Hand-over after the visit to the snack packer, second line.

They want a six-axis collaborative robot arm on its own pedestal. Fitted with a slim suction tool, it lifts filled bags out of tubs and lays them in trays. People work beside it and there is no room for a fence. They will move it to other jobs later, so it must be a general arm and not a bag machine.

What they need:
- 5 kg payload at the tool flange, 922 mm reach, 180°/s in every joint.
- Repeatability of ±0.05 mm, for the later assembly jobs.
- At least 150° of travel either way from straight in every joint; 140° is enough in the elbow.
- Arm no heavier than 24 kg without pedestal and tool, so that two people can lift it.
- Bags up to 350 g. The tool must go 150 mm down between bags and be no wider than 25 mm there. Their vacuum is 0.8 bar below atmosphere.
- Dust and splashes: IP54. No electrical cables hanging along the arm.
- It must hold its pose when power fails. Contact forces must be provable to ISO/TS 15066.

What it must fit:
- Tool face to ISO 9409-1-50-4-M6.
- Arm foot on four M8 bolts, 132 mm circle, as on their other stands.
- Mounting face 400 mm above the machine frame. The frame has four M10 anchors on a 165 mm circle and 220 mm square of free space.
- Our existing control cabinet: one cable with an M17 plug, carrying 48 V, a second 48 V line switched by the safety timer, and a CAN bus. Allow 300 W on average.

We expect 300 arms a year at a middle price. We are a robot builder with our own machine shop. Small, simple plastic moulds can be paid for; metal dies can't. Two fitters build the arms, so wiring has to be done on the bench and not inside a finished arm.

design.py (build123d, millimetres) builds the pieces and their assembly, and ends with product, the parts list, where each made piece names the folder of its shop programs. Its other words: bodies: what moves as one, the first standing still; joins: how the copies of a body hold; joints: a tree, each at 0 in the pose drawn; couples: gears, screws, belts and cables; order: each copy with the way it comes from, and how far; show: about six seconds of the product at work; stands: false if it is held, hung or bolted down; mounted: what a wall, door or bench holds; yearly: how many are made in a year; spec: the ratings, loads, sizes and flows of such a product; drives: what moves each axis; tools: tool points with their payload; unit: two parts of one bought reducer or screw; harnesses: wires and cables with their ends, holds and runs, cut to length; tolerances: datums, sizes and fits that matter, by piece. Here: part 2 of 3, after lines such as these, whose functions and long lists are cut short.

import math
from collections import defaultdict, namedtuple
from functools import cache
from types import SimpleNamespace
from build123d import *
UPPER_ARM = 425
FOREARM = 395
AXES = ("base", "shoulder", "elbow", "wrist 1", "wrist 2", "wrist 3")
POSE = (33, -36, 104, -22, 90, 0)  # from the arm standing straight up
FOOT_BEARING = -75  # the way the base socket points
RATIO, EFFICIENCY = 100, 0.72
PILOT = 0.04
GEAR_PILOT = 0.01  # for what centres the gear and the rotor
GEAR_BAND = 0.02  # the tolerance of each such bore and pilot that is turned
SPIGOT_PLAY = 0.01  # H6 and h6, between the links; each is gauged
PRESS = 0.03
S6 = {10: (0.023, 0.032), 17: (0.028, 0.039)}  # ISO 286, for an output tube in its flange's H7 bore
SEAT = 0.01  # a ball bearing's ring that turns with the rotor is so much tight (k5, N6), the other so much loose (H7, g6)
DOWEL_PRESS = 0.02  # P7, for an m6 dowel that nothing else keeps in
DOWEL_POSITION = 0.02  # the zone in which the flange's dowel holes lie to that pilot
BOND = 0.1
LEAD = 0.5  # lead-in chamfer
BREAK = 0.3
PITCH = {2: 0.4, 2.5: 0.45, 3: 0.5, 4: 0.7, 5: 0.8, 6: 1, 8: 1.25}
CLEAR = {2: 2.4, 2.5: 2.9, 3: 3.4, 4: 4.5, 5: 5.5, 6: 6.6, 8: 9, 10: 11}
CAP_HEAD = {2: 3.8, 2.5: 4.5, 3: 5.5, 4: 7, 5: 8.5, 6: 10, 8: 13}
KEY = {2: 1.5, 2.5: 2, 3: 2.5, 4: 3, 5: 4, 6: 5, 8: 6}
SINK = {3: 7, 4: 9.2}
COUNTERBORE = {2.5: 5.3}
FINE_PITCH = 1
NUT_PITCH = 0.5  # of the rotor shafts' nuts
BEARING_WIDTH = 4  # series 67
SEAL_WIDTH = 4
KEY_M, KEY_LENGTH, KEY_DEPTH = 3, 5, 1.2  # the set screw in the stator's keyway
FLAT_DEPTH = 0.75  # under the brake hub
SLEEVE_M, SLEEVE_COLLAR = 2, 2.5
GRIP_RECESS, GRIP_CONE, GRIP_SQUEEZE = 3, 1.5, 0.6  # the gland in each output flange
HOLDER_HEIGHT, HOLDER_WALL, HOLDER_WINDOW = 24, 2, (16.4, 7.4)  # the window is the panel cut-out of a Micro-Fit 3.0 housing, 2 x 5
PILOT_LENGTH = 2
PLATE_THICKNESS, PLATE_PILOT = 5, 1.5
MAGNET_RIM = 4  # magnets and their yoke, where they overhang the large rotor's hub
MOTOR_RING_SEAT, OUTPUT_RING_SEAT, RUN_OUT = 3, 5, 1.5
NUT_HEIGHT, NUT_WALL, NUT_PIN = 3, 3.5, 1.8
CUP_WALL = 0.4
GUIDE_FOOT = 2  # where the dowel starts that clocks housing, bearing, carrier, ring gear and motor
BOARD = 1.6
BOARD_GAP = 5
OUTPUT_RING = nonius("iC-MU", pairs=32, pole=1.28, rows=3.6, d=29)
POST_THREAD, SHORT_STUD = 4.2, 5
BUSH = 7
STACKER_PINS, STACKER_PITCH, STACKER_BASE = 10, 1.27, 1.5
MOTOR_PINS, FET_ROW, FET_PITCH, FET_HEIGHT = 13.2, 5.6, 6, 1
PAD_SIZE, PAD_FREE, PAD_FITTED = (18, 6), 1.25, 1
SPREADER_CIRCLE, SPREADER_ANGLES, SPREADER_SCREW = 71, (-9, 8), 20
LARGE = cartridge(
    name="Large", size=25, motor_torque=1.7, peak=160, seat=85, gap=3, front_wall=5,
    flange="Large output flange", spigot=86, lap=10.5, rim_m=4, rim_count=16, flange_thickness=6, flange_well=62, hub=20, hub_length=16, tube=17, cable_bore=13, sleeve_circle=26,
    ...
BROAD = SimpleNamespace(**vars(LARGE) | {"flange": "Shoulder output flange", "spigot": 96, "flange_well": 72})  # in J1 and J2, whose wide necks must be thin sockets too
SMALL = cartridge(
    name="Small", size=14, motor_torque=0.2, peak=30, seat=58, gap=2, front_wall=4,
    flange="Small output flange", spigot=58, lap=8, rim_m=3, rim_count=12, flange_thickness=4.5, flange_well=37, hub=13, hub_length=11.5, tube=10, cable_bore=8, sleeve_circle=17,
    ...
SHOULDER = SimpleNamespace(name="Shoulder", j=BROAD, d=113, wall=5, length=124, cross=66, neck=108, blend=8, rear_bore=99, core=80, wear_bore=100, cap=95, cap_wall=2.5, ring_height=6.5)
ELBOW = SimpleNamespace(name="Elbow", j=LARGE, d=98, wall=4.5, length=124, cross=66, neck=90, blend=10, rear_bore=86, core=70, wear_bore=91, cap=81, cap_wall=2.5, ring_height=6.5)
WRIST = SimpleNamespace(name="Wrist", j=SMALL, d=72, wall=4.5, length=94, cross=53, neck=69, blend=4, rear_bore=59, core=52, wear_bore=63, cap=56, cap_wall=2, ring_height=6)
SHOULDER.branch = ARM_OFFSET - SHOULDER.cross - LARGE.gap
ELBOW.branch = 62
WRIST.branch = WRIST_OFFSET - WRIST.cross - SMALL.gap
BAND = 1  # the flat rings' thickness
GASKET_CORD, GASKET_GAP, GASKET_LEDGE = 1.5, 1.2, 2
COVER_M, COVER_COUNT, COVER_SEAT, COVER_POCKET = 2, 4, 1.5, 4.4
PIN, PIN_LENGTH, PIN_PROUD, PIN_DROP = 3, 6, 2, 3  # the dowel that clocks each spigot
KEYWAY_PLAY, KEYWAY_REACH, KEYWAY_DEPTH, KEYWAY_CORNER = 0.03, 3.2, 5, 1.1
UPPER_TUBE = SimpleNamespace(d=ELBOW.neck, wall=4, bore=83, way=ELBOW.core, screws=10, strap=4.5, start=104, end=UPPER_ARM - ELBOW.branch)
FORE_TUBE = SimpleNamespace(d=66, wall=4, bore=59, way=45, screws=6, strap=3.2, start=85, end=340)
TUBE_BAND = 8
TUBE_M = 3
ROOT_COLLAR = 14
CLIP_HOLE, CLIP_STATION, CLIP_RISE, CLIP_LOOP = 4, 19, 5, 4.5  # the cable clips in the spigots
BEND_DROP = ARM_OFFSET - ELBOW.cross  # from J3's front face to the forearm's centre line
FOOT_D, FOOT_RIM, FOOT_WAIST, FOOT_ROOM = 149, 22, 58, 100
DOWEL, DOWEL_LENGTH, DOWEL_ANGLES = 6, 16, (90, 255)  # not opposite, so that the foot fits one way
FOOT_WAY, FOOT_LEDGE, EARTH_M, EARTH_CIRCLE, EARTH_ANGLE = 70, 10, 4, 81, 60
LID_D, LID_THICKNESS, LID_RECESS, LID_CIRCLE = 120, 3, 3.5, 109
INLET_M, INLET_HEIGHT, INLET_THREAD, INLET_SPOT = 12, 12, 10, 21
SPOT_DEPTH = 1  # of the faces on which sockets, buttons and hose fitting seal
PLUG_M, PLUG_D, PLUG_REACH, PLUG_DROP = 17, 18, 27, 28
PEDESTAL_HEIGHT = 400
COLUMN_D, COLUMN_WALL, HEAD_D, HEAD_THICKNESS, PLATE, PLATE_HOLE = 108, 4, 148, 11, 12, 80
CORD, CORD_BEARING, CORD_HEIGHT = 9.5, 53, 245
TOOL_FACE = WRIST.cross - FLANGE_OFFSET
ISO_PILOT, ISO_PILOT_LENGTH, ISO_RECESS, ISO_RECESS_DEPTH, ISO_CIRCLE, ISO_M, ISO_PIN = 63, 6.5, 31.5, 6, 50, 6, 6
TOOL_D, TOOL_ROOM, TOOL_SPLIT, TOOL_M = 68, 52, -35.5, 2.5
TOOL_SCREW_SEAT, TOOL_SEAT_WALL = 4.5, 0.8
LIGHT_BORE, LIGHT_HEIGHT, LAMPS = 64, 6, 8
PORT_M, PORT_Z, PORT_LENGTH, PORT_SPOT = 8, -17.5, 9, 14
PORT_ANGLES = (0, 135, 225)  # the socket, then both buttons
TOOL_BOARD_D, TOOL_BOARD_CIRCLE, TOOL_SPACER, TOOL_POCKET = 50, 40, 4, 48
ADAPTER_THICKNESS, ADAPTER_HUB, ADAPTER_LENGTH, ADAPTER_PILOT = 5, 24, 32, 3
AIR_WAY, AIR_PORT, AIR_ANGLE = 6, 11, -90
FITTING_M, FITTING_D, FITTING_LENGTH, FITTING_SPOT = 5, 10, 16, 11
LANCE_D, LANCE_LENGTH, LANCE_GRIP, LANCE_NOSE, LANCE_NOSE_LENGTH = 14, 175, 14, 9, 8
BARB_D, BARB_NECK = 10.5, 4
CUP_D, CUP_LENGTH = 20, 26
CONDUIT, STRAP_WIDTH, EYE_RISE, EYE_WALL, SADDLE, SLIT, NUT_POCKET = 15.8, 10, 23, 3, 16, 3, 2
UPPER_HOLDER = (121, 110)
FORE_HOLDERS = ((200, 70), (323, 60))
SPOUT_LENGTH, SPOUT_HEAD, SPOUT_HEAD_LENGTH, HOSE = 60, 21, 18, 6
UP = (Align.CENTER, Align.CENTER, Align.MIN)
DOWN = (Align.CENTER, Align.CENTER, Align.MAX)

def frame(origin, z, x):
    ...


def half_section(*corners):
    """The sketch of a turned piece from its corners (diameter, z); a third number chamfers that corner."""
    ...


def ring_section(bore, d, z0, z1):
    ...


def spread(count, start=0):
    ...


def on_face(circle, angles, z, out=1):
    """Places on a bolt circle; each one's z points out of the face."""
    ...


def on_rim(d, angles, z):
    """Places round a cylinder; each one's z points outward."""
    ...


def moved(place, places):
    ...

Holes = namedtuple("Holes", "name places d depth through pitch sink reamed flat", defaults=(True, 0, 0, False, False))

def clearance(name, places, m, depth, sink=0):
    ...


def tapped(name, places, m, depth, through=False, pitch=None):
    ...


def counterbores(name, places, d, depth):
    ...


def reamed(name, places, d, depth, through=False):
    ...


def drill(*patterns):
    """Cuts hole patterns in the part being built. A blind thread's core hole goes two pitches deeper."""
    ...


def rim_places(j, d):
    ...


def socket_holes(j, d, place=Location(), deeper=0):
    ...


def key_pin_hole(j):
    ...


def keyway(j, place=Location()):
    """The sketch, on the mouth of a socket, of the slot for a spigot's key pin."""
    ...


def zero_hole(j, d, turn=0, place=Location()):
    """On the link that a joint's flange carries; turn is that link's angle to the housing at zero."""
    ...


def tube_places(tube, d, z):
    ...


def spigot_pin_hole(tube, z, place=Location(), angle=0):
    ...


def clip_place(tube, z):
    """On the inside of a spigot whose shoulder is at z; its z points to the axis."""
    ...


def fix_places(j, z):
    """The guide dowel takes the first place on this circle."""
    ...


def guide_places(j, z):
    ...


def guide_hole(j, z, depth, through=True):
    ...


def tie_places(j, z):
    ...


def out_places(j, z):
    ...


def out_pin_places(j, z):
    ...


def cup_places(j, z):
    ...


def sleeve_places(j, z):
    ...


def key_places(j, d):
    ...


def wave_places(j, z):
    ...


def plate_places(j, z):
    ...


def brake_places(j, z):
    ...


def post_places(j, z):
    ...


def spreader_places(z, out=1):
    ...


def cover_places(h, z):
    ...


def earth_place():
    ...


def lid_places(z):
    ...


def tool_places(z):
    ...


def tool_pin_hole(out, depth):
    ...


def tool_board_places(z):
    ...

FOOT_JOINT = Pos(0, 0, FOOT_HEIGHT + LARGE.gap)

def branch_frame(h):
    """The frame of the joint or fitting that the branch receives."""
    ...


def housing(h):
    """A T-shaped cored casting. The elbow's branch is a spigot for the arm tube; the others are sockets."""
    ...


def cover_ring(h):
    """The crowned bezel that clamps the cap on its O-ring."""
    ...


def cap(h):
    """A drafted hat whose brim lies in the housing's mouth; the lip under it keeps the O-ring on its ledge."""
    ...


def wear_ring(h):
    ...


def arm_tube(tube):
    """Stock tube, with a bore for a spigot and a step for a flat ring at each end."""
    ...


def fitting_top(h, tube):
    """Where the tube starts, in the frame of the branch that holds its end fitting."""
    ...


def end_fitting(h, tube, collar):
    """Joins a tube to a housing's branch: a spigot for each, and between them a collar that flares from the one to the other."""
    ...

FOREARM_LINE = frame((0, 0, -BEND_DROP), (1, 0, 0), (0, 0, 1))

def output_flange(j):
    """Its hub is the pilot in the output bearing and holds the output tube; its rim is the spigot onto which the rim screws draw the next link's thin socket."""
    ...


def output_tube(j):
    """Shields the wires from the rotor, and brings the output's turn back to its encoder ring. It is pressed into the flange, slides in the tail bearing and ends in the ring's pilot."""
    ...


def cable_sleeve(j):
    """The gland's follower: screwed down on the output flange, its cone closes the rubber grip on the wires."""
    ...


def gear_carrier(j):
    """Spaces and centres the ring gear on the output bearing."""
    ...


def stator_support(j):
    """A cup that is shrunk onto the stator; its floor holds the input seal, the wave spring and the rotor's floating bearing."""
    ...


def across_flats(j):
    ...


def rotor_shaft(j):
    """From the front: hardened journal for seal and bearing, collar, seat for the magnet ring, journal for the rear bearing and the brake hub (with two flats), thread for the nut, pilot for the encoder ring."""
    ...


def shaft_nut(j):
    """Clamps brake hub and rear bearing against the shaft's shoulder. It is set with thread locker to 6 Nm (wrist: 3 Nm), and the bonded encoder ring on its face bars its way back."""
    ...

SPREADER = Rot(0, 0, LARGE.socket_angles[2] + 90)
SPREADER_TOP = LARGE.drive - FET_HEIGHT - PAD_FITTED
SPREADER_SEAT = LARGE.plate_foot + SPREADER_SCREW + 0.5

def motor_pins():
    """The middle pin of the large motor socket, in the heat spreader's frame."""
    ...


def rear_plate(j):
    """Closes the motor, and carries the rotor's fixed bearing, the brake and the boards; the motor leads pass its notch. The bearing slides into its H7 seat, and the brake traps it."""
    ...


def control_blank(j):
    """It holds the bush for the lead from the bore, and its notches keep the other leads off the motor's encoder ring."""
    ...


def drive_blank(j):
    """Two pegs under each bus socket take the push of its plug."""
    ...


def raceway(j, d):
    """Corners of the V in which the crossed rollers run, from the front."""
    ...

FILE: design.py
def make_roller_outer(j):
    top, width, pilot = j.ring_top + PILOT_LENGTH, j.ring_top - j.front_wall, j.gear_pilot - GEAR_PILOT
    with BuildPart() as ring:
        revolve(half_section((j.rollers, j.front_wall), (j.seat - PILOT, j.front_wall, LEAD), (j.seat - PILOT, j.ring_top, BREAK), (pilot, j.ring_top), (pilot, top, BREAK),
                             (j.cup + 1, top), (j.cup + 1, j.ring_top), (j.rollers, j.ring_top), *raceway(j, j.rollers)[::-1]), Axis.Z)
        drill(tapped("housing screw threads", fix_places(j, j.front_wall), j.fix_m, width, True), clearance("tie screw holes", tie_places(j, j.front_wall), j.tie_m, width),
              counterbores("tie screw seats", tie_places(j, j.front_wall), CAP_HEAD[j.tie_m] + 0.5, j.tie_seat - j.front_wall), reamed("guide dowel hole", guide_places(j, j.front_wall), j.guide[0], width, True))
    return ring.part


def out_pin_holes(j):
    return reamed("dowel holes", out_pin_places(j, -j.gap), j.out_pin[0], j.out_pin[1] / 2)


def roller_inner_holes(j):
    return [tapped("output screw threads", out_places(j, -j.gap), j.out_m, j.out_length - j.flange_thickness + 1.5), tapped("flexspline threads", cup_places(j, j.cup_foot), j.cup_m, j.cup_screw - j.boss_thickness + 1.5)]


def make_roller_inner(j):
    """Its rear is recessed for the flexspline's boss. The rollers are drawn as one ridge on it"""
    race = j.rollers - 0.1
    with BuildPart() as ring:
        revolve(half_section((j.hub, -j.gap, LEAD), (j.race, -j.gap, LEAD), (j.race, j.race_foot), (race, j.race_foot), *raceway(j, race), (race, j.ring_top), (j.boss + 0.5, j.ring_top),
                             (j.boss + 0.5, j.cup_foot), (j.hub, j.cup_foot, BREAK)), Axis.Z)
        drill(*roller_inner_holes(j), out_pin_holes(j))
    return ring.part


def make_flexspline(j):
    floor, inside, pilot = j.cup_foot + j.boss_thickness, j.cup - 2 * CUP_WALL, j.hub - GEAR_PILOT
    with BuildPart() as cup:
        revolve(half_section((j.tube + 1, j.cup_foot - PILOT_LENGTH), (pilot, j.cup_foot - PILOT_LENGTH, BREAK), (pilot, j.cup_foot), (j.boss, j.cup_foot), (j.boss, floor - CUP_WALL), (j.cup, floor - CUP_WALL),
                             (j.cup, j.cup_top), (inside, j.cup_top), (inside, floor), (j.tube + 1, floor)), Axis.Z)
        drill(clearance("boss holes", cup_places(j, floor), j.cup_m, j.boss_thickness))
    return cup.part


def make_ring_gear(j):
    bore, pilot, low = j.cup + 0.1, j.gear_pilot - GEAR_PILOT, j.gear_foot - PILOT_LENGTH
    with BuildPart() as gear:
        revolve(half_section((bore, low), (pilot, low, BREAK), (pilot, j.gear_foot), (j.seat - 0.1, j.gear_foot, BREAK), (j.seat - 0.1, j.gear_top, BREAK), (j.gear_pilot, j.gear_top, LEAD),
                             (j.gear_pilot, j.cup_top), (bore, j.cup_top)), Axis.Z)
        drill(clearance("tie screw holes", tie_places(j, j.gear_foot), j.tie_m, j.gear_width), guide_hole(j, j.gear_foot, j.gear_width))
    return gear.part


def make_wave_generator(j):
    d = j.cup - 2 * CUP_WALL - 0.1
    with BuildPart() as cam:
        revolve(half_section((j.tube + 1, j.wave_foot), (d, j.wave_foot, LEAD), (d, j.cup_top, LEAD), (j.journal + 0.02, j.cup_top, BREAK), (j.journal + 0.02, j.shaft_foot), (j.tube + 1, j.shaft_foot)), Axis.Z)
        drill(clearance("screw holes", wave_places(j, j.wave_foot), j.wave_m, j.wave_width))
    return cam.part


def make_stator(j):
    """The lamination stack, with a keyway, between its potted end windings; the front one is bevelled clear of the tie screws."""
    low, high, pot = j.stator_foot + j.end_winding, j.stator_top - j.end_winding, j.stator - 1
    with BuildPart() as stator:
        revolve(half_section((j.stator_bore + 1, j.stator_foot, 1), (pot, j.stator_foot, 1 + j.winding_well / 2), (pot, low), (j.stator + j.shrink, low), (j.stator + j.shrink, high), (pot, high), (pot, j.stator_top), (j.stator_bore + 1, j.stator_top, 1),
                             (j.stator_bore + 1, high), (j.stator_bore, high), (j.stator_bore, low), (j.stator_bore + 1, low)), Axis.Z)
        with Locations(*key_places(j, j.stator - 2 * KEY_DEPTH)):
            Box(j.stator_length, KEY_M, 2 * KEY_DEPTH, align=UP, mode=Mode.SUBTRACT)
    return stator.part


def make_magnet_ring(j):
    """Its hub stops on the shaft's collar. The large one's rim overhangs both ends alike, so that it fits either way."""
    low, high, d = j.stator_foot + j.end_winding, j.stator_top - j.end_winding + 1, j.stator_bore - 0.8
    hub_top = high - j.winding_well
    with BuildPart() as ring:
        revolve(half_section((j.magnet_bore, j.collar_top, LEAD), (d, j.collar_top), (d, hub_top), (j.magnet_bore, hub_top, LEAD)), Axis.Z)
        if j.winding_well:
            revolve(ring_section(d - 2 * MAGNET_RIM, d, low, high), Axis.Z)
    return ring.part


def brake_seat(j):
    return j.plate_top + j.brake_screw - PLATE_THICKNESS + 0.5


def make_brake_body(j):
    """Back plate, armature and magnet with its coil and springs, round the friction disc. The back plate also keeps the rear bearing in its seat."""
    low, top, bore, room, lip = j.plate_top, j.plate_top + j.brake_length, j.journal + 6, j.brake_circle - 5, j.bearing - 3
    with BuildPart() as body:
        revolve(half_section((lip, low), (j.brake, low), (j.brake, top), (bore, top), (bore, low + 3.5), (room, low + 3.5), (room, low + 1.5), (lip, low + 1.5)), Axis.Z)
        drill(clearance("screw holes", brake_places(j, top), j.brake_m, j.brake_length), counterbores("screw seats", brake_places(j, top), CAP_HEAD[j.brake_m] + 0.4, top - brake_seat(j)))
    return body.part


def make_brake_disc(j):
    """The friction disc slides on its hub; both are drawn as one"""
    low, bore, nose, hub, disc = j.plate_top, j.journal + PILOT, j.journal + 2, j.journal + 5, j.brake_circle - 6
    with BuildPart() as rotor:
        revolve(half_section((bore, low, BREAK), (nose, low), (nose, low + 1.6), (disc, low + 1.6), (disc, low + 3.4), (hub, low + 3.4), (hub, j.hub_top), (bore, j.hub_top)), Axis.Z)
        with Locations(*on_face(across_flats(j), spread(2, 90), low + 1.6)):
            Box(1.5 * FLAT_DEPTH, 10, j.hub_top - low - 1.6, align=(Align.MIN, Align.CENTER, Align.MIN))
    return rotor.part


def make_motor_encoder_ring(j):
    """Its hub is bonded on the shaft's ground pilot, down on the nut; it carries no load."""
    hub, well, web = j.journal + 4, OUTPUT_RING.d + 1, j.shaft_top - 1.3
    with BuildPart() as ring:
        revolve(half_section((j.ring_pilot, j.nut_top, BREAK), (hub, j.nut_top), (hub, web), (well + 5, web), (well + 5, j.shaft_top), (j.motor_ring.d, j.shaft_top), (j.motor_ring.d, j.track),
                             (well, j.track), (well, j.shaft_top), (j.ring_pilot, j.shaft_top)), Axis.Z)
    return ring.part


def make_output_encoder_ring(j):
    """Its hub is bonded on the output tube's ground pilot, down on the tube's end, which sets the reader's gap."""
    hub, low = j.tube + 3.5, j.tube_top - OUTPUT_RING_SEAT
    with BuildPart() as ring:
        revolve(half_section((j.tube, low, BREAK), (hub, low), (hub, j.tube_top), (OUTPUT_RING.d, j.tube_top), (OUTPUT_RING.d, j.track), (j.cable_bore, j.track, BREAK), (j.cable_bore, j.tube_top),
                             (j.tube, j.tube_top)), Axis.Z)
    return ring.part


def make_wave_spring(j):
    """Fitted 1 high, free 2, it preloads the rotor's two bearings against each other; drawn without its waves"""
    with BuildPart() as spring:
        revolve(ring_section(j.bearing - 4, j.bearing - 0.4, j.spring, j.bearing_foot), Axis.Z)
    return spring.part


def make_bearing_ring(bore, d, inner):
    split = bore + (d - bore) / 3
    with BuildPart() as ring:
        if inner:
            revolve(half_section((bore, 0, BREAK), (split, 0), (split, BEARING_WIDTH), (bore, BEARING_WIDTH, BREAK)), Axis.Z)
        else:
            revolve(half_section((split + 0.06, 0), (d, 0, BREAK), (d, BEARING_WIDTH, BREAK), (split + 0.06, BEARING_WIDTH)), Axis.Z)
    return ring.part


def make_shaft_seal(shaft, d, width):
    with BuildPart() as seal:
        revolve(half_section((shaft + 1, 0), (d + 0.1, 0, LEAD), (d + 0.1, width), (d - 2, width), (d - 2, 1), (shaft + 2.5, 1), (shaft + 1.5, width - 0.5), (shaft - 0.3, width - 1)), Axis.Z)
    return seal.part


def make_post(j, length, stud):
    """A hexagon standoff with a stud below and a thread above."""
    with BuildPart() as post:
        with BuildSketch():
            RegularPolygon(j.post_flats / 2, 6, major_radius=False, rotation=30)
        extrude(amount=length)
        Cylinder(j.small_m / 2, stud, align=DOWN)
        with Locations((0, 0, length)):
            Cylinder(j.small_m / 2, POST_THREAD, align=DOWN, mode=Mode.SUBTRACT)
    return post.part


def make_wire_bush(j):
    with BuildPart() as bush:
        revolve(half_section((j.bundle, -1, BREAK), (BUSH + 2, -1), (BUSH + 2, 0), (BUSH, 0), (BUSH, BOARD), (BUSH + 2, BOARD), (BUSH + 2, BOARD + 1), (j.bundle, BOARD + 1, BREAK)), Axis.Z)
    return bush.part


def grip_bore(h):
    return LARGE.bundle if h is SHOULDER else SMALL.bundle


def make_cable_grip(h):
    """A gland's sealing insert, slit so that it opens over the wires; drawn without the slit"""
    d, bore = h.j.tube, grip_bore(h)
    with BuildPart() as grip:
        revolve(half_section((bore, -GRIP_CONE, BREAK), (d - 2 * GRIP_CONE, -GRIP_CONE), (d, 0), (d, GRIP_RECESS, BREAK), (bore, GRIP_RECESS, BREAK)), Axis.Z)
    return grip.part


def make_gap_pad():
    with BuildPart() as pad:
        Box(*PAD_SIZE, PAD_FREE, align=UP)
    return pad.part


def make_cable_clip():
    """A cable tie on a fir-tree stem. It is drawn pulled tight on the thickest lead, with a plain stem"""
    with BuildPart() as clip:
        Cylinder(CLIP_HOLE / 2 + 0.05, 2 * CLIP_RISE)
        with Locations(frame((0, 0, CLIP_RISE), (1, 0, 0), (0, 0, 1))):
            Cylinder(CLIP_LOOP / 2 + 1.2, 5)
            Hole(CLIP_LOOP / 2)
    return clip.part


def make_stacking_header():
    """Its pins are drawn as one blade"""
    with BuildPart() as header:
        Box(3, STACKER_PINS * STACKER_PITCH, STACKER_BASE, align=UP)
        Box(1.6, (STACKER_PINS - 1) * STACKER_PITCH, BOARD_GAP - 1, align=UP)
    return header.part


def make_stacking_socket():
    with BuildPart() as socket:
        Box(3, STACKER_PINS * STACKER_PITCH, BOARD_GAP, align=UP)
        add(make_stacking_header(), mode=Mode.SUBTRACT)
    return socket.part


# Tool end

def tool_body_holes():
    return [tapped("flange screw threads", tool_places(TOOL_SPLIT), TOOL_M, 6), tool_pin_hole(-1, PIN_LENGTH - PIN_PROUD), socket_holes(SMALL, WRIST.neck - 2 * BAND),
            Holes("light holes", on_rim(LIGHT_BORE, spread(LAMPS), TOOL_SPLIT + 3.5), 2.5, (LIGHT_BORE - TOOL_ROOM) / 2 + 0.5),
            tapped("socket and button threads", on_rim(TOOL_D - 2 * SPOT_DEPTH, PORT_ANGLES, PORT_Z), PORT_M, (TOOL_D - TOOL_ROOM) / 2 - 0.5, True, FINE_PITCH),
            zero_hole(SMALL, TOOL_D), counterbores("sealing face", on_rim(TOOL_D, PORT_ANGLES, PORT_Z), PORT_SPOT, SPOT_DEPTH)]


def make_tool_body():
    j, band, light = SMALL, WRIST.neck - 2 * BAND, TOOL_SPLIT + LIGHT_HEIGHT
    floor = -j.gap - j.lap
    with BuildPart() as body:
        revolve(half_section((TOOL_ROOM, TOOL_SPLIT, LEAD), (LIGHT_BORE, TOOL_SPLIT, BREAK), (LIGHT_BORE, light), (TOOL_D, light), (TOOL_D, floor), (band, floor), (band, -j.gap), (j.spigot, -j.gap, LEAD),
                             (j.spigot, floor), (TOOL_ROOM, floor)), Axis.Z)
        extrude(keyway(j), -KEYWAY_DEPTH, mode=Mode.SUBTRACT)
        drill(*tool_body_holes())
    return body.part


def make_light_ring():
    with BuildPart() as ring:
        revolve(half_section((LIGHT_BORE + 0.1, 0, BREAK), (TOOL_D, 0), (TOOL_D, LIGHT_HEIGHT - 0.1), (LIGHT_BORE + 0.1, LIGHT_HEIGHT - 0.1, BREAK)), Axis.Z)
    return ring.part


def tool_flange_holes():
    return [tapped("tool threads", on_face(ISO_CIRCLE, spread(4, 45), TOOL_FACE, -1), ISO_M, 8.5)._replace(flat=True),
            reamed("locating hole", on_face(ISO_CIRCLE, [0], TOOL_FACE, -1), ISO_PIN, 7),
            counterbores("screw seats", tool_places(TOOL_FACE), COUNTERBORE[TOOL_M], TOOL_SCREW_SEAT),
            clearance("screw holes", tool_places(TOOL_FACE + TOOL_SCREW_SEAT), TOOL_M, TOOL_SPLIT - TOOL_FACE - TOOL_SCREW_SEAT),
            tapped("board screw threads", tool_board_places(TOOL_SPLIT), 2, 5.5), tool_pin_hole(1, PIN_PROUD + 1)]


def make_tool_flange():
    step, top, pilot = TOOL_FACE + ISO_PILOT_LENGTH, TOOL_SPLIT + PILOT_LENGTH, TOOL_ROOM - PILOT
    with BuildPart() as flange:
        revolve(half_section((0, TOOL_FACE + ISO_RECESS_DEPTH), (ISO_RECESS, TOOL_FACE + ISO_RECESS_DEPTH), (ISO_RECESS, TOOL_FACE, LEAD), (ISO_PILOT, TOOL_FACE, BREAK), (ISO_PILOT, step), (TOOL_D, step, 1),
                             (TOOL_D, TOOL_SPLIT), (pilot, TOOL_SPLIT), (pilot, top, BREAK), (TOOL_POCKET, top), (TOOL_POCKET, TOOL_SPLIT), (0, TOOL_SPLIT)), Axis.Z)
        drill(*tool_flange_holes())
    return flange.part


def make_tool_board():
    with BuildPart() as board:
        Cylinder(TOOL_BOARD_D / 2, BOARD, align=UP)
        drill(Holes("screw holes", tool_board_places(BOARD), 2.2, BOARD))
    return board.part


def make_board_spacer():
    with BuildPart() as spacer:
        revolve(ring_section(2.2, 4, 0, TOOL_SPACER), Axis.Z)
    return spacer.part


def make_button():
    with BuildPart() as button:
        revolve(half_section((0, -PORT_LENGTH), (PORT_M, -PORT_LENGTH), (PORT_M, 0), (11, 0), (11, 1.5, 0.8), (6.5, 1.5), (6.5, 1), (6, 1), (6, 2.2, BREAK), (0, 2.2)), Axis.Z)
    return button.part


def make_socket(m, thread, sleeve, length):
    """A round panel socket: its mounting thread, a hexagon that seals on its seat, and the coupling sleeve."""
    with BuildPart() as socket:
        Cylinder(m / 2, thread, align=DOWN)
        with BuildSketch():
            RegularPolygon(max(m + 3, sleeve + 1) / 2, 6, major_radius=False, rotation=30)
        extrude(amount=2.5)
        Cylinder(sleeve / 2, length, align=UP)
        with Locations((0, 0, length)):
            Cylinder(sleeve / 2 - 1, length - 1, align=DOWN, mode=Mode.SUBTRACT)
    return socket.part


def make_base_plug():
    """The angled plug of the cable from the control box; the cable leaves it downward."""
    with BuildPart() as plug:
        revolve(half_section((PLUG_M, 2.5), (PLUG_D + 2, 2.5, LEAD), (PLUG_D + 2, 13, LEAD), (PLUG_D, 13.5), (PLUG_D, PLUG_REACH + 7, 2), (0, PLUG_REACH + 7), (0, 11), (PLUG_M, 11)), Axis.Z)
        with Locations(frame((0, 0, PLUG_REACH), (-1, 0, 0), (0, 0, 1))):
            Cone(6.5, 5.5, PLUG_DROP, align=UP)
    return plug.part


CORD_EYE = frame((0, 11, CORD / 2 + 1.75), (1, 0, 0), (0, 0, 1))


def make_cable_clamp():
    with BuildPart() as clamp:
        with Locations((0, 3, 0)):
            Box(10, 16, 3, align=UP)
        with Locations(CORD_EYE):
            Cylinder(CORD / 2 + 1.5, 10)
            Hole(CORD / 2 - 0.1)
        Hole(CLEAR[4] / 2)
    return clamp.part


# Suction tool and conduit holders

def tool_adapter_holes():
    port = on_rim(ADAPTER_HUB - 2 * SPOT_DEPTH, [AIR_ANGLE], AIR_PORT)
    return [clearance("bolt holes", on_face(ISO_CIRCLE, spread(4, 45), 0, -1), ISO_M, ADAPTER_THICKNESS),
            reamed("dowel hole", on_face(ISO_CIRCLE, [0], 0, -1), ISO_PIN - DOWEL_PRESS, ADAPTER_THICKNESS, True),
            Holes("air way", port, FITTING_M - PITCH[FITTING_M], ADAPTER_HUB / 2 - 2.5), tapped("air port", port, FITTING_M, 5.5),
            tapped("set screw thread", on_rim(ADAPTER_HUB, [180], ADAPTER_LENGTH - LANCE_GRIP / 2), 4, (ADAPTER_HUB - LANCE_D) / 2 + 0.5, True),
            counterbores("fitting's sealing face", on_rim(ADAPTER_HUB, [AIR_ANGLE], AIR_PORT), FITTING_SPOT, SPOT_DEPTH)]


def make_tool_adapter():
    pilot, floor = ISO_RECESS - PILOT, ADAPTER_LENGTH - LANCE_GRIP
    with BuildPart() as adapter:
        revolve(half_section((0, -ADAPTER_PILOT), (pilot, -ADAPTER_PILOT, LEAD), (pilot, 0), (ISO_PILOT, 0, BREAK), (ISO_PILOT, ADAPTER_THICKNESS, 1), (ADAPTER_HUB, ADAPTER_THICKNESS), (ADAPTER_HUB, ADAPTER_LENGTH, 2),
                             (LANCE_D, ADAPTER_LENGTH, LEAD), (LANCE_D, floor), (AIR_WAY, floor), (AIR_WAY, AIR_PORT - 4), (0, AIR_PORT - 4)), Axis.Z)
        drill(*tool_adapter_holes())
    return adapter.part


def make_lance():
    """Its nose has a barb, behind which the cup's neck sits."""
    plug, nose = LANCE_D - BOND, LANCE_LENGTH - LANCE_NOSE_LENGTH
    with BuildPart() as lance:
        revolve(half_section((AIR_WAY, 0), (plug, 0, LEAD), (plug, LANCE_GRIP + 1), (LANCE_D, LANCE_GRIP + 2), (LANCE_D, nose), (LANCE_NOSE, nose), (LANCE_NOSE, nose + BARB_NECK), (BARB_D, nose + BARB_NECK),
                             (BARB_D, nose + BARB_NECK + 1), (LANCE_NOSE - 1, LANCE_LENGTH), (AIR_WAY, LANCE_LENGTH)), Axis.Z)
    return lance.part


def make_suction_cup():
    neck, bore = LANCE_NOSE_LENGTH, LANCE_NOSE - 0.4
    with BuildPart() as cup:
        revolve(half_section((bore, 0, LEAD), (14, 0), (14, neck + 1), (CUP_D - 1, neck + 5), (12, neck + 10), (CUP_D, CUP_LENGTH - 0.5), (CUP_D - 1, CUP_LENGTH), (9.5, neck + 10), (CUP_D - 4, neck + 5), (bore, neck + 1),
                             (bore, neck - 1), (BARB_D - 0.4, BARB_NECK + 1), (BARB_D - 0.4, BARB_NECK), (bore, BARB_NECK)), Axis.Z)
    return cup.part


def make_hose_fitting():
    """A ring under its shoulder seals it; that ring and the hexagon are left off"""
    with BuildPart() as fitting:
        revolve(half_section((2.5, -4), (FITTING_M, -4), (FITTING_M, 0), (FITTING_D, 0), (FITTING_D, FITTING_LENGTH, 1), (6, FITTING_LENGTH), (6, 3), (2.5, 3)), Axis.Z)
    return fitting.part


def make_conduit_spout():
    """The last holder's jaws grip it end to end with the conduit; the hose leaves by its bell mouth."""
    neck, top = SPOUT_LENGTH - SPOUT_HEAD_LENGTH, SPOUT_LENGTH
    with BuildPart() as spout:
        revolve(half_section((12, 0), (CONDUIT, 0, LEAD), (CONDUIT, neck), (SPOUT_HEAD, neck + 7), (SPOUT_HEAD, top, 1), (HOSE, top, 2), (HOSE, top - 6), (12, neck + 5)), Axis.Z)
    return spout.part


def holder_screw_place(tube):
    return frame((tube.d / 2 + (EYE_RISE - CONDUIT / 2) / 2 + 0.5, SADDLE / 2, 0), (0, 1, 0), (0, 0, 1))


def holder_nut_place(tube):
    return holder_screw_place(tube) * frame((0, 0, NUT_POCKET - SADDLE), (0, 0, -1), (1, 0, 0))


def conduit_holder(tube):
    """A strap that springs open over the arm, and ends in two jaws for the conduit; one screw across the slit draws both shut."""
    eye = tube.d / 2 + EYE_RISE
    with BuildPart() as holder:
        Cylinder(tube.d / 2 + tube.strap, STRAP_WIDTH)
        Box(eye, SADDLE, SADDLE, align=(Align.MIN, Align.CENTER, Align.CENTER))
        Box(tube.d / 2 + 4, 2 * SADDLE + 4, SADDLE, align=(Align.MIN, Align.CENTER, Align.CENTER))
        with Locations((eye, 0, 0)):
            Cylinder(CONDUIT / 2 + EYE_WALL, SADDLE)
            Hole(CONDUIT / 2)
        Hole(tube.d / 2 + 0.1)
        Box(2 * eye, SLIT, SADDLE, align=(Align.MIN, Align.CENTER, Align.CENTER), mode=Mode.SUBTRACT)
        with BuildSketch(holder_nut_place(tube)):
            RegularPolygon(3.65, 6, major_radius=False)
        extrude(amount=NUT_POCKET, mode=Mode.SUBTRACT)
        drill(clearance("clamp screw hole", [holder_screw_place(tube)], 4, SADDLE))
    return holder.part


# Standard parts

def make_screw(kind, m, length):
    """ISO 4762 cap, ISO 7380 button, ISO 10642 countersunk or ISO 4026 set screw."""
    head, top, key = {"Cap": ([(m, 0), (CAP_HEAD[m], 0), (CAP_HEAD[m], m, m / 10)], m, KEY[m]),
                      "Button": ([(m, 0), (1.9 * m, 0), (1.9 * m, 0.1 * m), (1.5 * m, 0.35 * m), (0.9 * m, 0.55 * m)], 0.55 * m, KEY[m] - 0.5),
                      "Countersunk": ([(m, -0.62 * m), (2.24 * m, 0)], 0, KEY[m] - 0.5),
                      "Set": ([(m, 0)], 0, m / 2)}[kind]
    with BuildPart() as screw:
        revolve(half_section((0, -length), (m, -length, m / 10), *head, (0, top)), Axis.Z)
        with BuildSketch(Plane.XY.offset(top)):
            RegularPolygon(key / 2, 6, major_radius=False)
        extrude(amount=-0.45 * m, mode=Mode.SUBTRACT)
    return screw.part


def make_nut():
    """ISO 10511, with a nylon insert."""
    with BuildPart() as nut:
        with BuildSketch():
            RegularPolygon(3.5, 6, major_radius=False)
            Circle(2, mode=Mode.SUBTRACT)
        extrude(amount=3.2)
        revolve(half_section((4, 3.2), (6.6, 3.2), (6.6, 5, LEAD), (4, 5)), Axis.Z)
    return nut.part


def make_dowel(d, length):
    """ISO 2338, m6."""
    with BuildPart() as dowel:
        revolve(half_section((0, 0), (d, 0, d / 10), (d, length, d / 10), (0, length)), Axis.Z)
    return dowel.part


# The pieces that come in several sizes

def make_shoulder_housing():
    return housing(SHOULDER)


def make_shoulder_cover_ring():
    return cover_ring(SHOULDER)


def make_shoulder_cap():
    return cap(SHOULDER)


def make_shoulder_wear_ring():
    return wear_ring(SHOULDER)


def make_elbow_housing():
    return housing(ELBOW)


def make_elbow_cover_ring():
    return cover_ring(ELBOW)


def make_elbow_cap():
    return cap(ELBOW)


def make_elbow_wear_ring():
    return wear_ring(ELBOW)


def make_wrist_housing():
    return housing(WRIST)


def make_wrist_cover_ring():
    return cover_ring(WRIST)


def make_wrist_cap():
    return cap(WRIST)


def make_wrist_wear_ring():
    return wear_ring(WRIST)


def make_shoulder_output_flange():
    return output_flange(BROAD)


def make_large_output_flange():
    return output_flange(LARGE)


def make_large_output_tube():
    return output_tube(LARGE)


def make_large_cable_sleeve():
    return cable_sleeve(LARGE)


def make_large_gear_carrier():
    return gear_carrier(LARGE)


def make_large_stator_support():
    return stator_support(LARGE)


def make_large_rotor_shaft():
    return rotor_shaft(LARGE)


def make_large_shaft_nut():
    return shaft_nut(LARGE)


def make_large_rear_plate():
    return rear_plate(LARGE)


def make_large_control_board():
    return control_blank(LARGE)


def make_large_drive_board():
    return drive_blank(LARGE)


def make_small_output_flange():
    return output_flange(SMALL)


def make_small_output_tube():
    return output_tube(SMALL)


def make_small_cable_sleeve():
    return cable_sleeve(SMALL)


def make_small_gear_carrier():
    return gear_carrier(SMALL)


def make_small_stator_support():
    return stator_support(SMALL)


def make_small_rotor_shaft():
    return rotor_shaft(SMALL)


def make_small_shaft_nut():
    return shaft_nut(SMALL)


def make_small_rear_plate():
    return rear_plate(SMALL)


def make_small_control_board():
    return control_blank(SMALL)


def make_small_drive_board():
    return drive_blank(SMALL)


def make_upper_arm_tube():
    return arm_tube(UPPER_TUBE)

def make_forearm_tube():
    return arm_tube(FORE_TUBE)


def make_upper_arm_root():
    return end_fitting(SHOULDER, UPPER_TUBE, ROOT_COLLAR)


def make_forearm_sleeve():
    return end_fitting(WRIST, FORE_TUBE, 2)


def make_upper_arm_holder():
    return conduit_holder(UPPER_TUBE)


def make_forearm_holder():
    return conduit_holder(FORE_TUBE)


# The chain of frames. Each joint has one on its housing and one on its output flange, with the same origin and z.

HOUSINGS = (SHOULDER, SHOULDER, ELBOW, WRIST, WRIST, WRIST)
PARTING_JOINTS = (0, 2)  # the bus has a plug pair on the flanges of J1 and J3
LINKS = ("stand", "shoulder link", "upper arm", "forearm", "first wrist link", "second wrist link", "tool end")
FOOT = Pos(0, 0, PEDESTAL_HEIGHT) * Rot(0, 0, FOOT_BEARING)
CASE, OUTPUT = [None] * 6, [None] * 6
OUTPUT[0] = FOOT * FOOT_JOINT
CASE[0] = OUTPUT[0] * Rot(0, 0, POSE[0] - 90)
OUTPUT[1] = CASE[0] * branch_frame(SHOULDER)
CASE[1] = OUTPUT[1] * Rot(0, 0, POSE[1])
CASE[2] = CASE[1] * Pos(UPPER_ARM, 0, 0) * Rot(0, 0, 180)
OUTPUT[2] = CASE[2] * Rot(0, 0, 180 + POSE[2])
CASE[3] = OUTPUT[2] * frame((FOREARM, 0, WRIST.cross - BEND_DROP), (0, 0, -1), (-1, 0, 0))
OUTPUT[3] = CASE[3] * Rot(0, 0, POSE[3])
CASE[4] = OUTPUT[3] * branch_frame(WRIST).inverse()
OUTPUT[4] = CASE[4] * Rot(0, 0, POSE[4])
CASE[5] = OUTPUT[4] * branch_frame(WRIST).inverse()
OUTPUT[5] = CASE[5] * Rot(0, 0, POSE[5])
ROOT = CASE[1] * branch_frame(SHOULDER)
UPPER_LINE = ROOT * Pos(0, 0, -SHOULDER.branch - LARGE.gap)
FORE_LINE = OUTPUT[2] * FOREARM_LINE
SLEEVE = CASE[3] * branch_frame(WRIST)
TOOL = OUTPUT[5] * frame((0, 0, TOOL_FACE), (0, 0, -1), (1, 0, 0))
CORD_CLAMP = FOOT * on_rim(COLUMN_D, [CORD_BEARING], CORD_HEIGHT - PEDESTAL_HEIGHT)[0]
INLET = FOOT * on_rim(FOOT_D - 2 * SPOT_DEPTH, [0], INLET_HEIGHT)[0]
PORTS = moved(OUTPUT[5], on_rim(TOOL_D - 2 * SPOT_DEPTH, PORT_ANGLES, PORT_Z))
FITTING = TOOL * on_rim(ADAPTER_HUB - 2 * SPOT_DEPTH, [AIR_ANGLE], AIR_PORT)[0]
CLIPS = [UPPER_LINE * clip_place(UPPER_TUBE, UPPER_TUBE.start), CASE[2] * branch_frame(ELBOW) * clip_place(UPPER_TUBE, -LARGE.gap),
         FORE_LINE * clip_place(FORE_TUBE, FORE_TUBE.start), SLEEVE * clip_place(FORE_TUBE, fitting_top(WRIST, FORE_TUBE))]
HOLDERS = [UPPER_LINE * Pos(0, 0, UPPER_HOLDER[0]) * Rot(0, 0, UPPER_HOLDER[1]), *[FORE_LINE * Pos(0, 0, s) * Rot(0, 0, a) for s, a in FORE_HOLDERS]]
SPOUT = HOLDERS[2] * Pos(FORE_TUBE.d / 2 + EYE_RISE, 0, 2)


def point(place, x=0, y=0, z=0):
    return [round(v, 4) for v in (place * Pos(x, y, z)).position]


def way(place, x=0, y=0, z=0):
    return [round(v, 7) for v in ((place * Pos(x, y, z)).position - place.position).normalized()]


# Parts list

PIECES, PLACES, BODIES, JOINS = {}, defaultdict(list), {name: [] for name in LINKS}, []
WHITE, GREY = "#eceeea paint", "#85897f paint"
BAR, CAST, STEEL, ACETAL = "aluminium 6061-T6", "aluminium A356", "steel C45", "acetal (POM)"


def made(name, material, finish):
    PIECES[name] = {"folder": name.lower().replace(" ", "_"), "material": material, "finish": finish}


def bought(name, sold_as, material, finish, grams, **more):
    PIECES[name] = {"bought": sold_as, "material": material, "finish": finish, "grams": grams, **more}


def threads(patterns):
    return [{"male": False, "d": h.d, "pitch": h.pitch, "from": point(p), "to": point(p, z=-h.depth)} for h in patterns if h.pitch for p in h.places]


def stud(d, pitch, length):
    return [{"male": True, "d": d, "pitch": pitch, "from": [0, 0, 0], "to": [0, 0, -length]}]


for name in ("Pedestal sole", "Pedestal column", "Pedestal head"):
    made(name, "mild steel S235", "#d9dde0 paint")
made("Foot", BAR, "polished aluminium")
made("Foot lid", "aluminium 5052-H32", "aluminium")
for name in ("Upper arm root", "Upper arm tube", "Forearm tube", "Forearm sleeve"):
    made(name, BAR, WHITE)
made("Elbow bend", CAST, WHITE)
for h in (SHOULDER, ELBOW, WRIST):
    made(f"{h.name} housing", CAST, WHITE)
    made(f"{h.name} cover ring", BAR, GREY)
    made(f"{h.name} cap", "ABS V0", "#eceeea plastic")
    made(f"{h.name} wear ring", ACETAL, "#85897f plastic")
    bought(f"{h.name} cap gasket", f"O-ring {h.rear_bore}x{GASKET_CORD} NBR", "rubber NBR", "black rubber", round(h.rear_bore / 140, 1))
    bought(f"{h.name} cable grip", f"slit cable gland insert {h.j.tube} x {GRIP_RECESS + GRIP_CONE}, {grip_bore(h)} bore", "rubber NBR", "black rubber", round(h.j.tube ** 2 / 260, 1))
    made(h.j.flange, "aluminium 7075-T6", "aluminium")
for j, motor, brake, bearing, tail, grams in ((LARGE, "3 Nm peak, 530 W, with a 10k thermistor in the winding", "2 Nm 7 W", 6706, 6703, (235, 290, 42, 165, 160, 440, 230, 160, 26)),
                                              (SMALL, "0.55 Nm peak, 65 W", "0.4 Nm 4 W", 6704, 6700, (112, 92, 15, 75, 33, 110, 21, 55, 8))):
    for name, material, finish in (("shaft nut", STEEL, "blackened steel"), ("output tube", "stainless steel 304", "stainless steel"), ("cable sleeve", ACETAL, "white plastic"),
                                   ("gear carrier", STEEL, "blackened steel"), ("stator support", BAR, "aluminium"), ("rotor shaft", "alloy steel 42CrMo4", "steel"), ("rear plate", BAR, "aluminium"),
                                   ("control board", "FR4", "green"), ("drive board", "FR4", "green")):
        made(f"{j.name} {name}", material, finish)
    rollers = f"crossed roller bearing {j.hub} x {j.seat}, {j.roller} mm rollers on a {j.rollers} circle, C0 {j.static_kn} kN, preloaded, with mounting holes to order"
    gear = f"strain wave reducer component set, high-torque cup type with a wide bore, size {j.size}, {RATIO}:1, ring gear {j.seat} across and drilled to order"
    motor = f"frameless brushless motor {j.stator} x {j.stator_length}, 48 V, 3000 rpm, {j.motor_torque} Nm rated {motor}"
    brake = f"spring-applied brake {j.brake} x {j.brake_length}, 48 V {brake}"
    for (name, sold_as, finish), g in zip((("roller outer ring", rollers, "steel"), ("roller inner ring", rollers, "steel"), ("flexspline", gear, "steel"), ("ring gear", gear, "blackened steel"),
                                           ("wave generator", gear, "steel"), ("stator", motor, "copper"), ("rotor", motor, "steel"), ("brake body", brake, "zinc steel"), ("brake disc", brake, "blackened steel")), grams):
        bought(f"{j.name} {name}", sold_as, "steel", finish, g)
    PIECES[f"{j.name} roller outer ring"]["threads"] = threads([tapped("", fix_places(j, j.front_wall), j.fix_m, j.ring_top - j.front_wall)])
    PIECES[f"{j.name} roller inner ring"]["threads"] = threads(roller_inner_holes(j))
    nut = threads([tapped("", [Pos(0, 0, j.nut_top)], j.nut_thread, NUT_HEIGHT, pitch=NUT_PITCH)])
    PIECES[f"{j.name} shaft nut"]["threads"] = nut
    PIECES[f"{j.name} rotor shaft"]["threads"] = [nut[0] | {"male": True}]
    for name, number, bore, d in (("rotor bearing", bearing, j.journal, j.bearing), ("tail bearing", tail, j.tube, j.tail)):
        for ring in ("inner", "outer"):
            bought(f"{j.name} {name} {ring} ring", f"ball bearing {number}-2RS C3, {bore} x {d} x {BEARING_WIDTH}", "steel", "steel", round(d * d / 380, 1))
    bought(f"{j.name} output seal", f"shaft seal {j.race}x{j.lip_seal}x{j.front_wall} NBR", "rubber NBR", "black rubber", j.race // 12)
    bought(f"{j.name} input seal", f"shaft seal {j.journal}x{j.bearing}x{SEAL_WIDTH} NBR", "rubber NBR", "black rubber", j.journal // 12)
    for name, ring, grams, bore in (("motor", j.motor_ring, round(j.motor_ring.d ** 2 / 90), j.ring_pilot), ("output", OUTPUT_RING, 10, j.tube)):
        bought(f"{j.name} {name} encoder ring", f"magnetic nonius ring {ring.d}, {ring.pairs} pairs of {ring.pole} mm poles, on a steel hub bored {bore} H6", "steel", "blackened steel", grams)
    bought(f"{j.name} wave spring", f"wave spring washer for a {j.bearing} bore, free height 2", "spring steel", "steel", round(j.bearing / 80, 2), flexible=True)
    for name, length, screw in (("long post", j.post_length, j.post_stud), ("short post", BOARD_GAP, SHORT_STUD)):
        bought(f"{j.name} {name}", f"hexagon spacer M{j.small_m} x {length}, male-female", "brass", "nickel", round(length / 8, 1),
               threads=stud(j.small_m, PITCH[j.small_m], screw) + threads([tapped("", [Pos(0, 0, length)], j.small_m, POST_THREAD)]))
    bought(f"{j.name} wire bush", f"rubber grommet, {BUSH} hole, {j.bundle} bore", "rubber NBR", "black rubber", 0.3)
made("Heat spreader", BAR, "aluminium")
made("Plug holder", "PA12", "black plastic")
bought("Gap pad", f"insulating thermal pad {PAD_SIZE[0]} x {PAD_SIZE[1]} x {PAD_FREE}, 6 W/mK, self-adhesive on one side", "silicone", "#8fa3b8 rubber", 0.4)
bought("Stacking header", f"surface-mount pin header 2 x {STACKER_PINS}, {STACKER_PITCH} pitch", "PA6", "black plastic", 0.2)
bought("Stacking socket", f"socket strip 2 x {STACKER_PINS}, {STACKER_PITCH} pitch", "PA6", "black plastic", 0.3)
for name, d, width, finish in (("Shoulder flat ring", SHOULDER.neck, LARGE.lap, "#74786c rubber"), ("Elbow flat ring", ELBOW.d, LARGE.lap, "#eceeea rubber"), ("Wrist flat ring", WRIST.neck, SMALL.lap, "#eceeea rubber"),
                               ("Upper arm flat ring", UPPER_TUBE.d, TUBE_BAND, "#eceeea rubber"), ("Forearm flat ring", FORE_TUBE.d, TUBE_BAND, "#eceeea rubber")):
    bought(name, f"endless rubber sealing band {d - 2 * BAND} x {width} x {BAND}", "rubber EPDM", finish, round(d * width / 280, 1))
for name in ("Tool body", "Tool flange", "Tool adapter", "Lance"):
    made(name, BAR, "aluminium")
made("Light ring", "acrylic", "clear")
made("Tool board", "FR4", "green")
made("Upper arm holder", "PA12", "black plastic")
made("Forearm holder", "PA12", "black plastic")
bought("Board spacer", f"nylon spacer 2.2 x 4 x {TOOL_SPACER}", "PA6", "white plastic", 0.1)
bought("Button", "sealed push button M8 x 1, 24 V 0.1 A, with leads", "stainless steel", "stainless steel", 4, threads=stud(PORT_M, FINE_PITCH, PORT_LENGTH))
bought("Tool socket", "M8 panel socket, 8 pins, 30 V 1.5 A, with leads", "brass", "#3c3c40 plastic", 6, threads=stud(PORT_M, FINE_PITCH, PORT_LENGTH))
bought("Base socket", "M17 hybrid panel socket, 5 pins and earth, 63 V 20 A, with leads", "brass", "nickel", 18, threads=stud(INLET_M, FINE_PITCH, INLET_THREAD) + [{"male": True, "d": PLUG_M, "pitch": FINE_PITCH, "from": [0, 0, 2.5], "to": [0, 0, 10]}])
bought("Base plug", "M17 hybrid plug, angled, 63 V 20 A, its overmoulded metal shell on the cable's screen", "zinc", "black plastic", 45, threads=[{"male": False, "d": PLUG_M, "pitch": FINE_PITCH, "from": [0, 0, 2.5], "to": [0, 0, 11]}])
bought("Cable clip", f"push-mount cable clip for a {CLIP_HOLE} mm hole", "PA6", "white plastic", 0.3)
bought("Cable clamp", f"nylon P-clip {CORD}", "PA6", "black plastic", 1)
bought("Conduit spout", "end sleeve for corrugated conduit NW 12 and a 6 mm hose", "TPE", "black rubber", 9)
bought("Suction cup", f"bellows suction cup {CUP_D}", "silicone", "#d8d8d0 rubber", 2)
bought("Hose fitting", "push-in fitting M5 for 6 mm hose", "brass", "nickel", 5, threads=stud(FITTING_M, PITCH[FITTING_M], 4))
PIECES.update({"Foot dowel": {"bought": f"ISO2338 {DOWEL}x{DOWEL_LENGTH}"}, "Tool dowel": {"bought": f"ISO2338 {DOWEL}x10"}, "Nut": {"bought": "ISO10511 M4"}})
STANDARD = {"Cap": "ISO4762", "Button": "ISO7380", "Countersunk": "ISO10642", "Set": "ISO4026"}


def held(d, z, size, place=Location()):
    """A diameter that is held closer than usual; size is its tolerance on the diameter as drawn."""
    return {"at": point(place, y=d / 2, z=z), "size": size}


def socket_fit(j, place=Location()):
    return held(j.spigot, -j.gap - j.lap / 2, "H6", place)


def spigot_fit(j):
    return held(j.spigot - SPIGOT_PLAY, -j.gap - j.lap / 2, "h6")


def flange_tolerances(j):
    """An output flange's dowel holes lie true to its seat on the bearing and to its pilot, so that their play is left for the bearing's own scatter."""
    seat, pilot = [(j.hub + j.out_circle) / 4, 0, -j.gap], [(j.hub - PILOT) / 2, 0, j.hub_length / 2 - j.gap]
    dowels = [{"at": point(p), "size": "H7", "position": DOWEL_POSITION} for p in out_pin_places(j, j.flange_face + j.flange_thickness / 2)]
    return {"general": "ISO 2768-mK", "datums": [seat, pilot], "features": [*dowels, spigot_fit(j), held(j.tube, j.hub_length / 2, "H7")]}


def tube_tolerances(j):
    """Its press seat alone holds an output tube, and with it the output encoder's ring."""
    seat = held(j.tube + PRESS, j.hub_length / 2, [round(limit - PRESS, 3) for limit in S6[j.tube]])
    return {"datums": [seat["at"]], "features": [seat]}


def drive_fits(j):
    """The seats of the bearing rings that turn with a rotor, and the pilots that centre it on the ring gear."""
    bore, pilot = [0, GEAR_BAND], [-GEAR_BAND, 0]
    journals = [held(j.journal + SEAT, z + BEARING_WIDTH / 2, "h5") for z in (j.bearing_foot, j.rear_foot)]
    return {f"{j.name} rotor shaft": [*journals, held(j.tail - SEAT, j.tail_foot + BEARING_WIDTH / 2, [-SEAT, 0])],
            f"{j.name} stator support": [held(j.gear_pilot - GEAR_PILOT, (j.nose + j.gear_top) / 2, pilot), held(j.stator, j.plate_foot, bore)],
            f"{j.name} rear plate": [held(j.stator - GEAR_PILOT, j.plate_foot + PLATE_PILOT / 2, pilot)]}


FITS = {"Foot": [socket_fit(BROAD, FOOT_JOINT)], "Shoulder housing": [socket_fit(BROAD, branch_frame(SHOULDER))], "Upper arm root": [spigot_fit(BROAD)], "Elbow bend": [socket_fit(LARGE)],
        "Forearm sleeve": [spigot_fit(SMALL)], "Wrist housing": [socket_fit(SMALL, branch_frame(WRIST))], "Tool body": [socket_fit(SMALL)], **drive_fits(LARGE), **drive_fits(SMALL)}


# Copies, joins and the order of assembly

ORDER = []


class Bench:
    """A run of assembly steps. Each piece comes along the z of a frame: from above if travel is positive."""

    def __init__(self, name=None):
        self.name, self.steps = name, []

    def step(self, copies, place, travel, **more):
        coming = {"from": way(place, z=travel), "travel": abs(travel)} if travel else {}
        self.steps.append({"put": copies, **coming, **more})

    def put(self, piece, place, body, travel=0, onto=None, by="press", **more):
        name = copy(piece, place, body)
        self.step([name], place, travel, **more)
        if onto:
            JOINS.append([name, onto, by])
        return name

    def pair(self, first, second, place, travel):
        names = [copy(piece, at, body) for piece, at, body in (first, second)]
        self.step(names, place, travel)
        return names

    def many(self, piece, places, body, travel):
        if all(math.dist(way(p, z=1), way(places[0], z=1)) < 0.001 for p in places):
            self.step([copy(piece, p, body) for p in places], places[0], travel)
        else:
            for p in places:
                self.put(piece, p, body, travel)

    def screws(self, kind, m, length, place, places, body):
        piece = f"{kind} screw M{m}x{length}"
        PIECES[piece] = {"bought": f"{STANDARD[kind]} M{m}x{length}"}
        self.many(piece, moved(place, places), body, length + 10)

    def dowels(self, d, length, sunk_by, place, places, body, onto):
        piece = f"Dowel {d}x{length}"
        PIECES[piece] = {"bought": f"ISO2338 {d}x{length}"}
        for p in moved(place, places):
            self.put(piece, p * Pos(0, 0, -sunk_by), body, sunk_by + 10, onto)

    def pin(self, hole, place, body, onto):
        self.dowels(PIN, PIN_LENGTH, hole.depth, place, hole.places, body, onto)

    def rim_screws(self, j, d, length, place, body):
        self.screws("Countersunk", j.rim_m, length, place, rim_places(j, sunk(d, j.rim_m)), body)

    def tube_screws(self, tube, z, place, body, spigot):
        self.pin(spigot_pin_hole(tube, z + TUBE_BAND / 2), place, body, spigot)
        self.screws("Countersunk", TUBE_M, 8, place, tube_places(tube, sunk(tube.d, TUBE_M), z + TUBE_BAND / 2), body)

    def band(self, piece, place, z, body):
        self.put(piece, place * Pos(0, 0, z), body, in_place="opened")

    def take(self, bench, place, travel):
        ORDER.append({"group": bench.name, "steps": bench.steps})
        self.step(["@" + bench.name], place, travel)


def copy(piece, place, body):
    PLACES[piece].append(place)
    name = f"{piece}-{len(PLACES[piece])}"
    BODIES.setdefault(body, []).append(name)
    return name


def sunk(d, m):
    """The circle of the countersunk heads under a flat ring."""
    return d - 2 * BAND - (SINK[m] - 2.24 * m)


def build_joint(k):
    """One joint, without its cover. J1 and J2 stand on their output flanges; the others carry the next link on them. Brake hub and encoder rings are bonded with retaining compound, and are drawn off warm."""
    h, case, out = HOUSINGS[k], CASE[k], OUTPUT[k]
    j, rotor = h.j, f"{AXES[k]} rotor"
    fixed, turned = (LINKS[k + 1], LINKS[k]) if k < 2 else (LINKS[k], LINKS[k + 1])
    n, c = j.name, SimpleNamespace(body=fixed, rotor_body=rotor)

    def at(z):
        return case * Pos(0, 0, z)

    def bearing(bench, name, z, outer_body, inner_body, travel):
        return bench.pair((f"{n} {name} bearing outer ring", at(z), outer_body), (f"{n} {name} bearing inner ring", at(z), inner_body), case, travel)

    spindle = Bench(f"J{k + 1} rotor")
    shaft = spindle.put(f"{n} rotor shaft", case, rotor)
    c.rotor = spindle.put(f"{n} rotor", case, rotor, 50, shaft)
    _, inner = bearing(spindle, "rotor", j.bearing_foot, fixed, rotor, -20)  # pressed on by its inner ring; the outer one later slides into the stator support
    JOINS.append([inner, shaft, "press"])

    motor = Bench(f"J{k + 1} motor")
    c.support = motor.put(f"{n} stator support", case, fixed)
    c.stator = motor.put(f"{n} stator", case, fixed, 40, c.support)  # shrunk in, with the support at 120 C, not pressed
    motor.screws("Set", KEY_M, KEY_LENGTH, case, key_places(j, j.stator + 2 * (KEY_LENGTH - KEY_DEPTH)), fixed)
    motor.put(f"{n} input seal", case * frame((0, 0, j.nose + SEAL_WIDTH), (0, 0, -1), (1, 0, 0)), fixed, 15, c.support)
    motor.put(f"{n} wave spring", case, fixed, 45)
    motor.take(spindle, case, 50)
    c.wave = motor.put(f"{n} wave generator", case, rotor, -20)
    motor.screws("Cap", j.wave_m, j.wave_length, case, wave_places(j, j.wave_foot), rotor)
    motor.put(f"{n} rear plate", case, fixed, 30)
    motor.screws("Cap", j.small_m, 8, case, plate_places(j, j.plate_top), fixed)
    _, inner = bearing(motor, "rotor", j.rear_foot, fixed, rotor, 30)
    JOINS.append([inner, shaft, "press"])
    c.brake, hub = motor.pair((f"{n} brake body", case, fixed), (f"{n} brake disc", case, rotor), case, 30)
    JOINS.append([hub, shaft, "glue"])  # it fills the play at the flats, so that the hub can't rock under the nut
    motor.screws("Cap", j.brake_m, j.brake_screw, case, brake_places(j, brake_seat(j)), fixed)
    outer, _ = bearing(motor, "tail", j.tail_foot, rotor, turned, 25)
    JOINS.append([outer, shaft, "press"])
    motor.put(f"{n} shaft nut", case, rotor, 15)
    motor.put(f"{n} motor encoder ring", case, rotor, 15, shaft, "glue")

    drive = Bench(f"J{k + 1} cartridge")
    outer, inner = drive.pair((f"{n} roller outer ring", case, fixed), (f"{n} roller inner ring", out, turned), case, 0)
    drive.dowels(*j.guide, j.ring_top - GUIDE_FOOT, case, on_face(j.fix_circle, [0], j.ring_top), fixed, outer)
    drive.dowels(*j.out_pin, out_pin_holes(j).depth, out, out_pin_holes(j).places, turned, inner)
    c.flexspline = drive.put(f"{n} flexspline", out, turned, 45)
    drive.screws("Cap", j.cup_m, j.cup_screw, out, cup_places(j, j.cup_foot + j.boss_thickness), turned)
    drive.put(f"{n} gear carrier", case, fixed, 40)
    drive.put(f"{n} ring gear", case, fixed, 25)
    drive.take(motor, case, 30)
    drive.screws("Cap", j.tie_m, j.tie_length, case, tie_places(j, j.tie_seat), fixed)

    output = Bench(f"J{k + 1} output")
    c.flange = output.put(j.flange, out, turned)
    tube = output.put(f"{n} output tube", out, turned, 25, c.flange)
    output.pin(key_pin_hole(j), out, turned, c.flange)

    c.bench = joint = Bench(f"J{k + 1}")
    c.housing = joint.put(f"{h.name} housing", case, fixed)
    joint.put(f"{n} output seal", case, fixed, h.length + 5, c.housing)
    joint.take(drive, case, h.length + 10)
    joint.screws("Button", j.fix_m, j.fix_length, case, fix_places(j, 0), fixed)
    joint.put(f"{h.name} wear ring", case, fixed, -15, c.housing)  # lightly; it is captive between the two links
    joint.take(output, case, -j.track - 10)
    joint.screws("Cap", j.out_m, j.out_length, out, out_places(j, j.flange_face), turned)
    joint.put(f"{n} output encoder ring", out, turned, 40, tube, "glue")
    joint.many(f"{n} long post", moved(case, post_places(j, j.plate_top)), fixed, 50)
    c.control = joint.put(f"{n} control board", at(j.control), fixed, 30)
    c.bush = joint.put(f"{'Large' if k < 2 else 'Small'} wire bush", at(j.control), fixed, 30)  # squeezed through its hole
    joint.many(f"{n} short post", moved(case, post_places(j, j.control + BOARD)), fixed, 30)
    if h is not WRIST:
        spreader = joint.put("Heat spreader", case * SPREADER, fixed, 40)
        joint.screws("Cap", j.small_m, SPREADER_SCREW, case * SPREADER, spreader_places(SPREADER_SEAT), fixed)
        for row in (-FET_ROW, FET_ROW):
            joint.put("Gap pad", case * SPREADER * Pos(motor_pins()) * Pos(0, row, SPREADER_TOP), fixed, 20, spreader, "glue")
    stacker = case * Pos(*j.stacker_at, j.control + BOARD)
    joint.put("Stacking header", stacker, fixed, 30, c.control, "solder")
    socket = joint.put("Stacking socket", stacker, fixed, 30)
    c.board = joint.put(f"{n} drive board", at(j.drive), fixed, 30, socket, "solder")
    joint.screws("Cap", j.small_m, 5, case, post_places(j, j.drive + BOARD), fixed)
    # The bore lead is threaded from the board's side; then its gland is closed.
    gland, holder = out * Pos(0, 0, j.flange_face), HOLDER_WALL * (k in PARTING_JOINTS)
    c.grip = joint.put(f"{h.name} cable grip", gland, turned, -15)
    joint.put(f"{n} cable sleeve", gland, turned, -15)
    if holder:
        c.holder = joint.put("Plug holder", gland * Pos(0, 0, -SLEEVE_COLLAR), turned, -15)
    joint.screws("Cap", SLEEVE_M, 6 + holder, gland, sleeve_places(j, -SLEEVE_COLLAR - holder), turned)
    if h is ELBOW:
        c.clip = joint.put("Cable clip", CLIPS[1], fixed, 10, c.housing)  # the clips hold by their barbs, not by a press fit
    return c


def close_joint(bench, k):
    h, mouth, body = HOUSINGS[k], CASE[k] * Pos(0, 0, HOUSINGS[k].length), J[k].body
    bench.put(f"{h.name} cap gasket", mouth * Pos(0, 0, -h.cap_wall - GASKET_GAP / 2), body, 20)
    bench.put(f"{h.name} cap", mouth, body, 20)
    bench.put(f"{h.name} cover ring", mouth, body, 20)
    bench.screws("Cap", COVER_M, 6, mouth, cover_places(h, COVER_SEAT), body)


def build_foot():
    bench, body = Bench("foot"), LINKS[0]
    bench.put("Foot", FOOT, body)
    bench.put("Base socket", INLET, body, 20)
    bench.screws("Button", EARTH_M, 8, FOOT, [earth_place()], body)
    bench.take(J[0].bench, OUTPUT[0], 45)
    bench.rim_screws(BROAD, SHOULDER.neck, 12, OUTPUT[0], body)
    lid = FOOT * Pos(0, 0, LID_RECESS - LID_THICKNESS)
    bench.put("Foot lid", lid, body, -20)
    bench.screws("Countersunk", 3, 8, lid, lid_places((SINK[3] - 2.24 * 3) / 2), body)
    return bench


def build_upper_arm():
    """With the elbow, whose lead is dropped through the tube and tied at the root's open mouth."""
    bench, body, tube = Bench("upper arm tube"), LINKS[2], UPPER_TUBE
    root = bench.put("Upper arm root", ROOT, body)
    bench.pin(key_pin_hole(BROAD), ROOT, body, root)
    bench.put("Cable clip", CLIPS[0], body, 10, root)
    arm = bench.put("Upper arm tube", UPPER_LINE * Pos(0, 0, tube.start), body, 40, root, "glue")
    bench.tube_screws(tube, tube.start, UPPER_LINE, body, root)
    bench.put("Upper arm holder", HOLDERS[0], body, 270, arm, "clamp")
    bench.take(J[2].bench, UPPER_LINE, 30)
    JOINS.append([J[2].housing, arm, "glue"])
    bench.tube_screws(tube, tube.end - TUBE_BAND, UPPER_LINE, body, J[2].housing)
    return bench
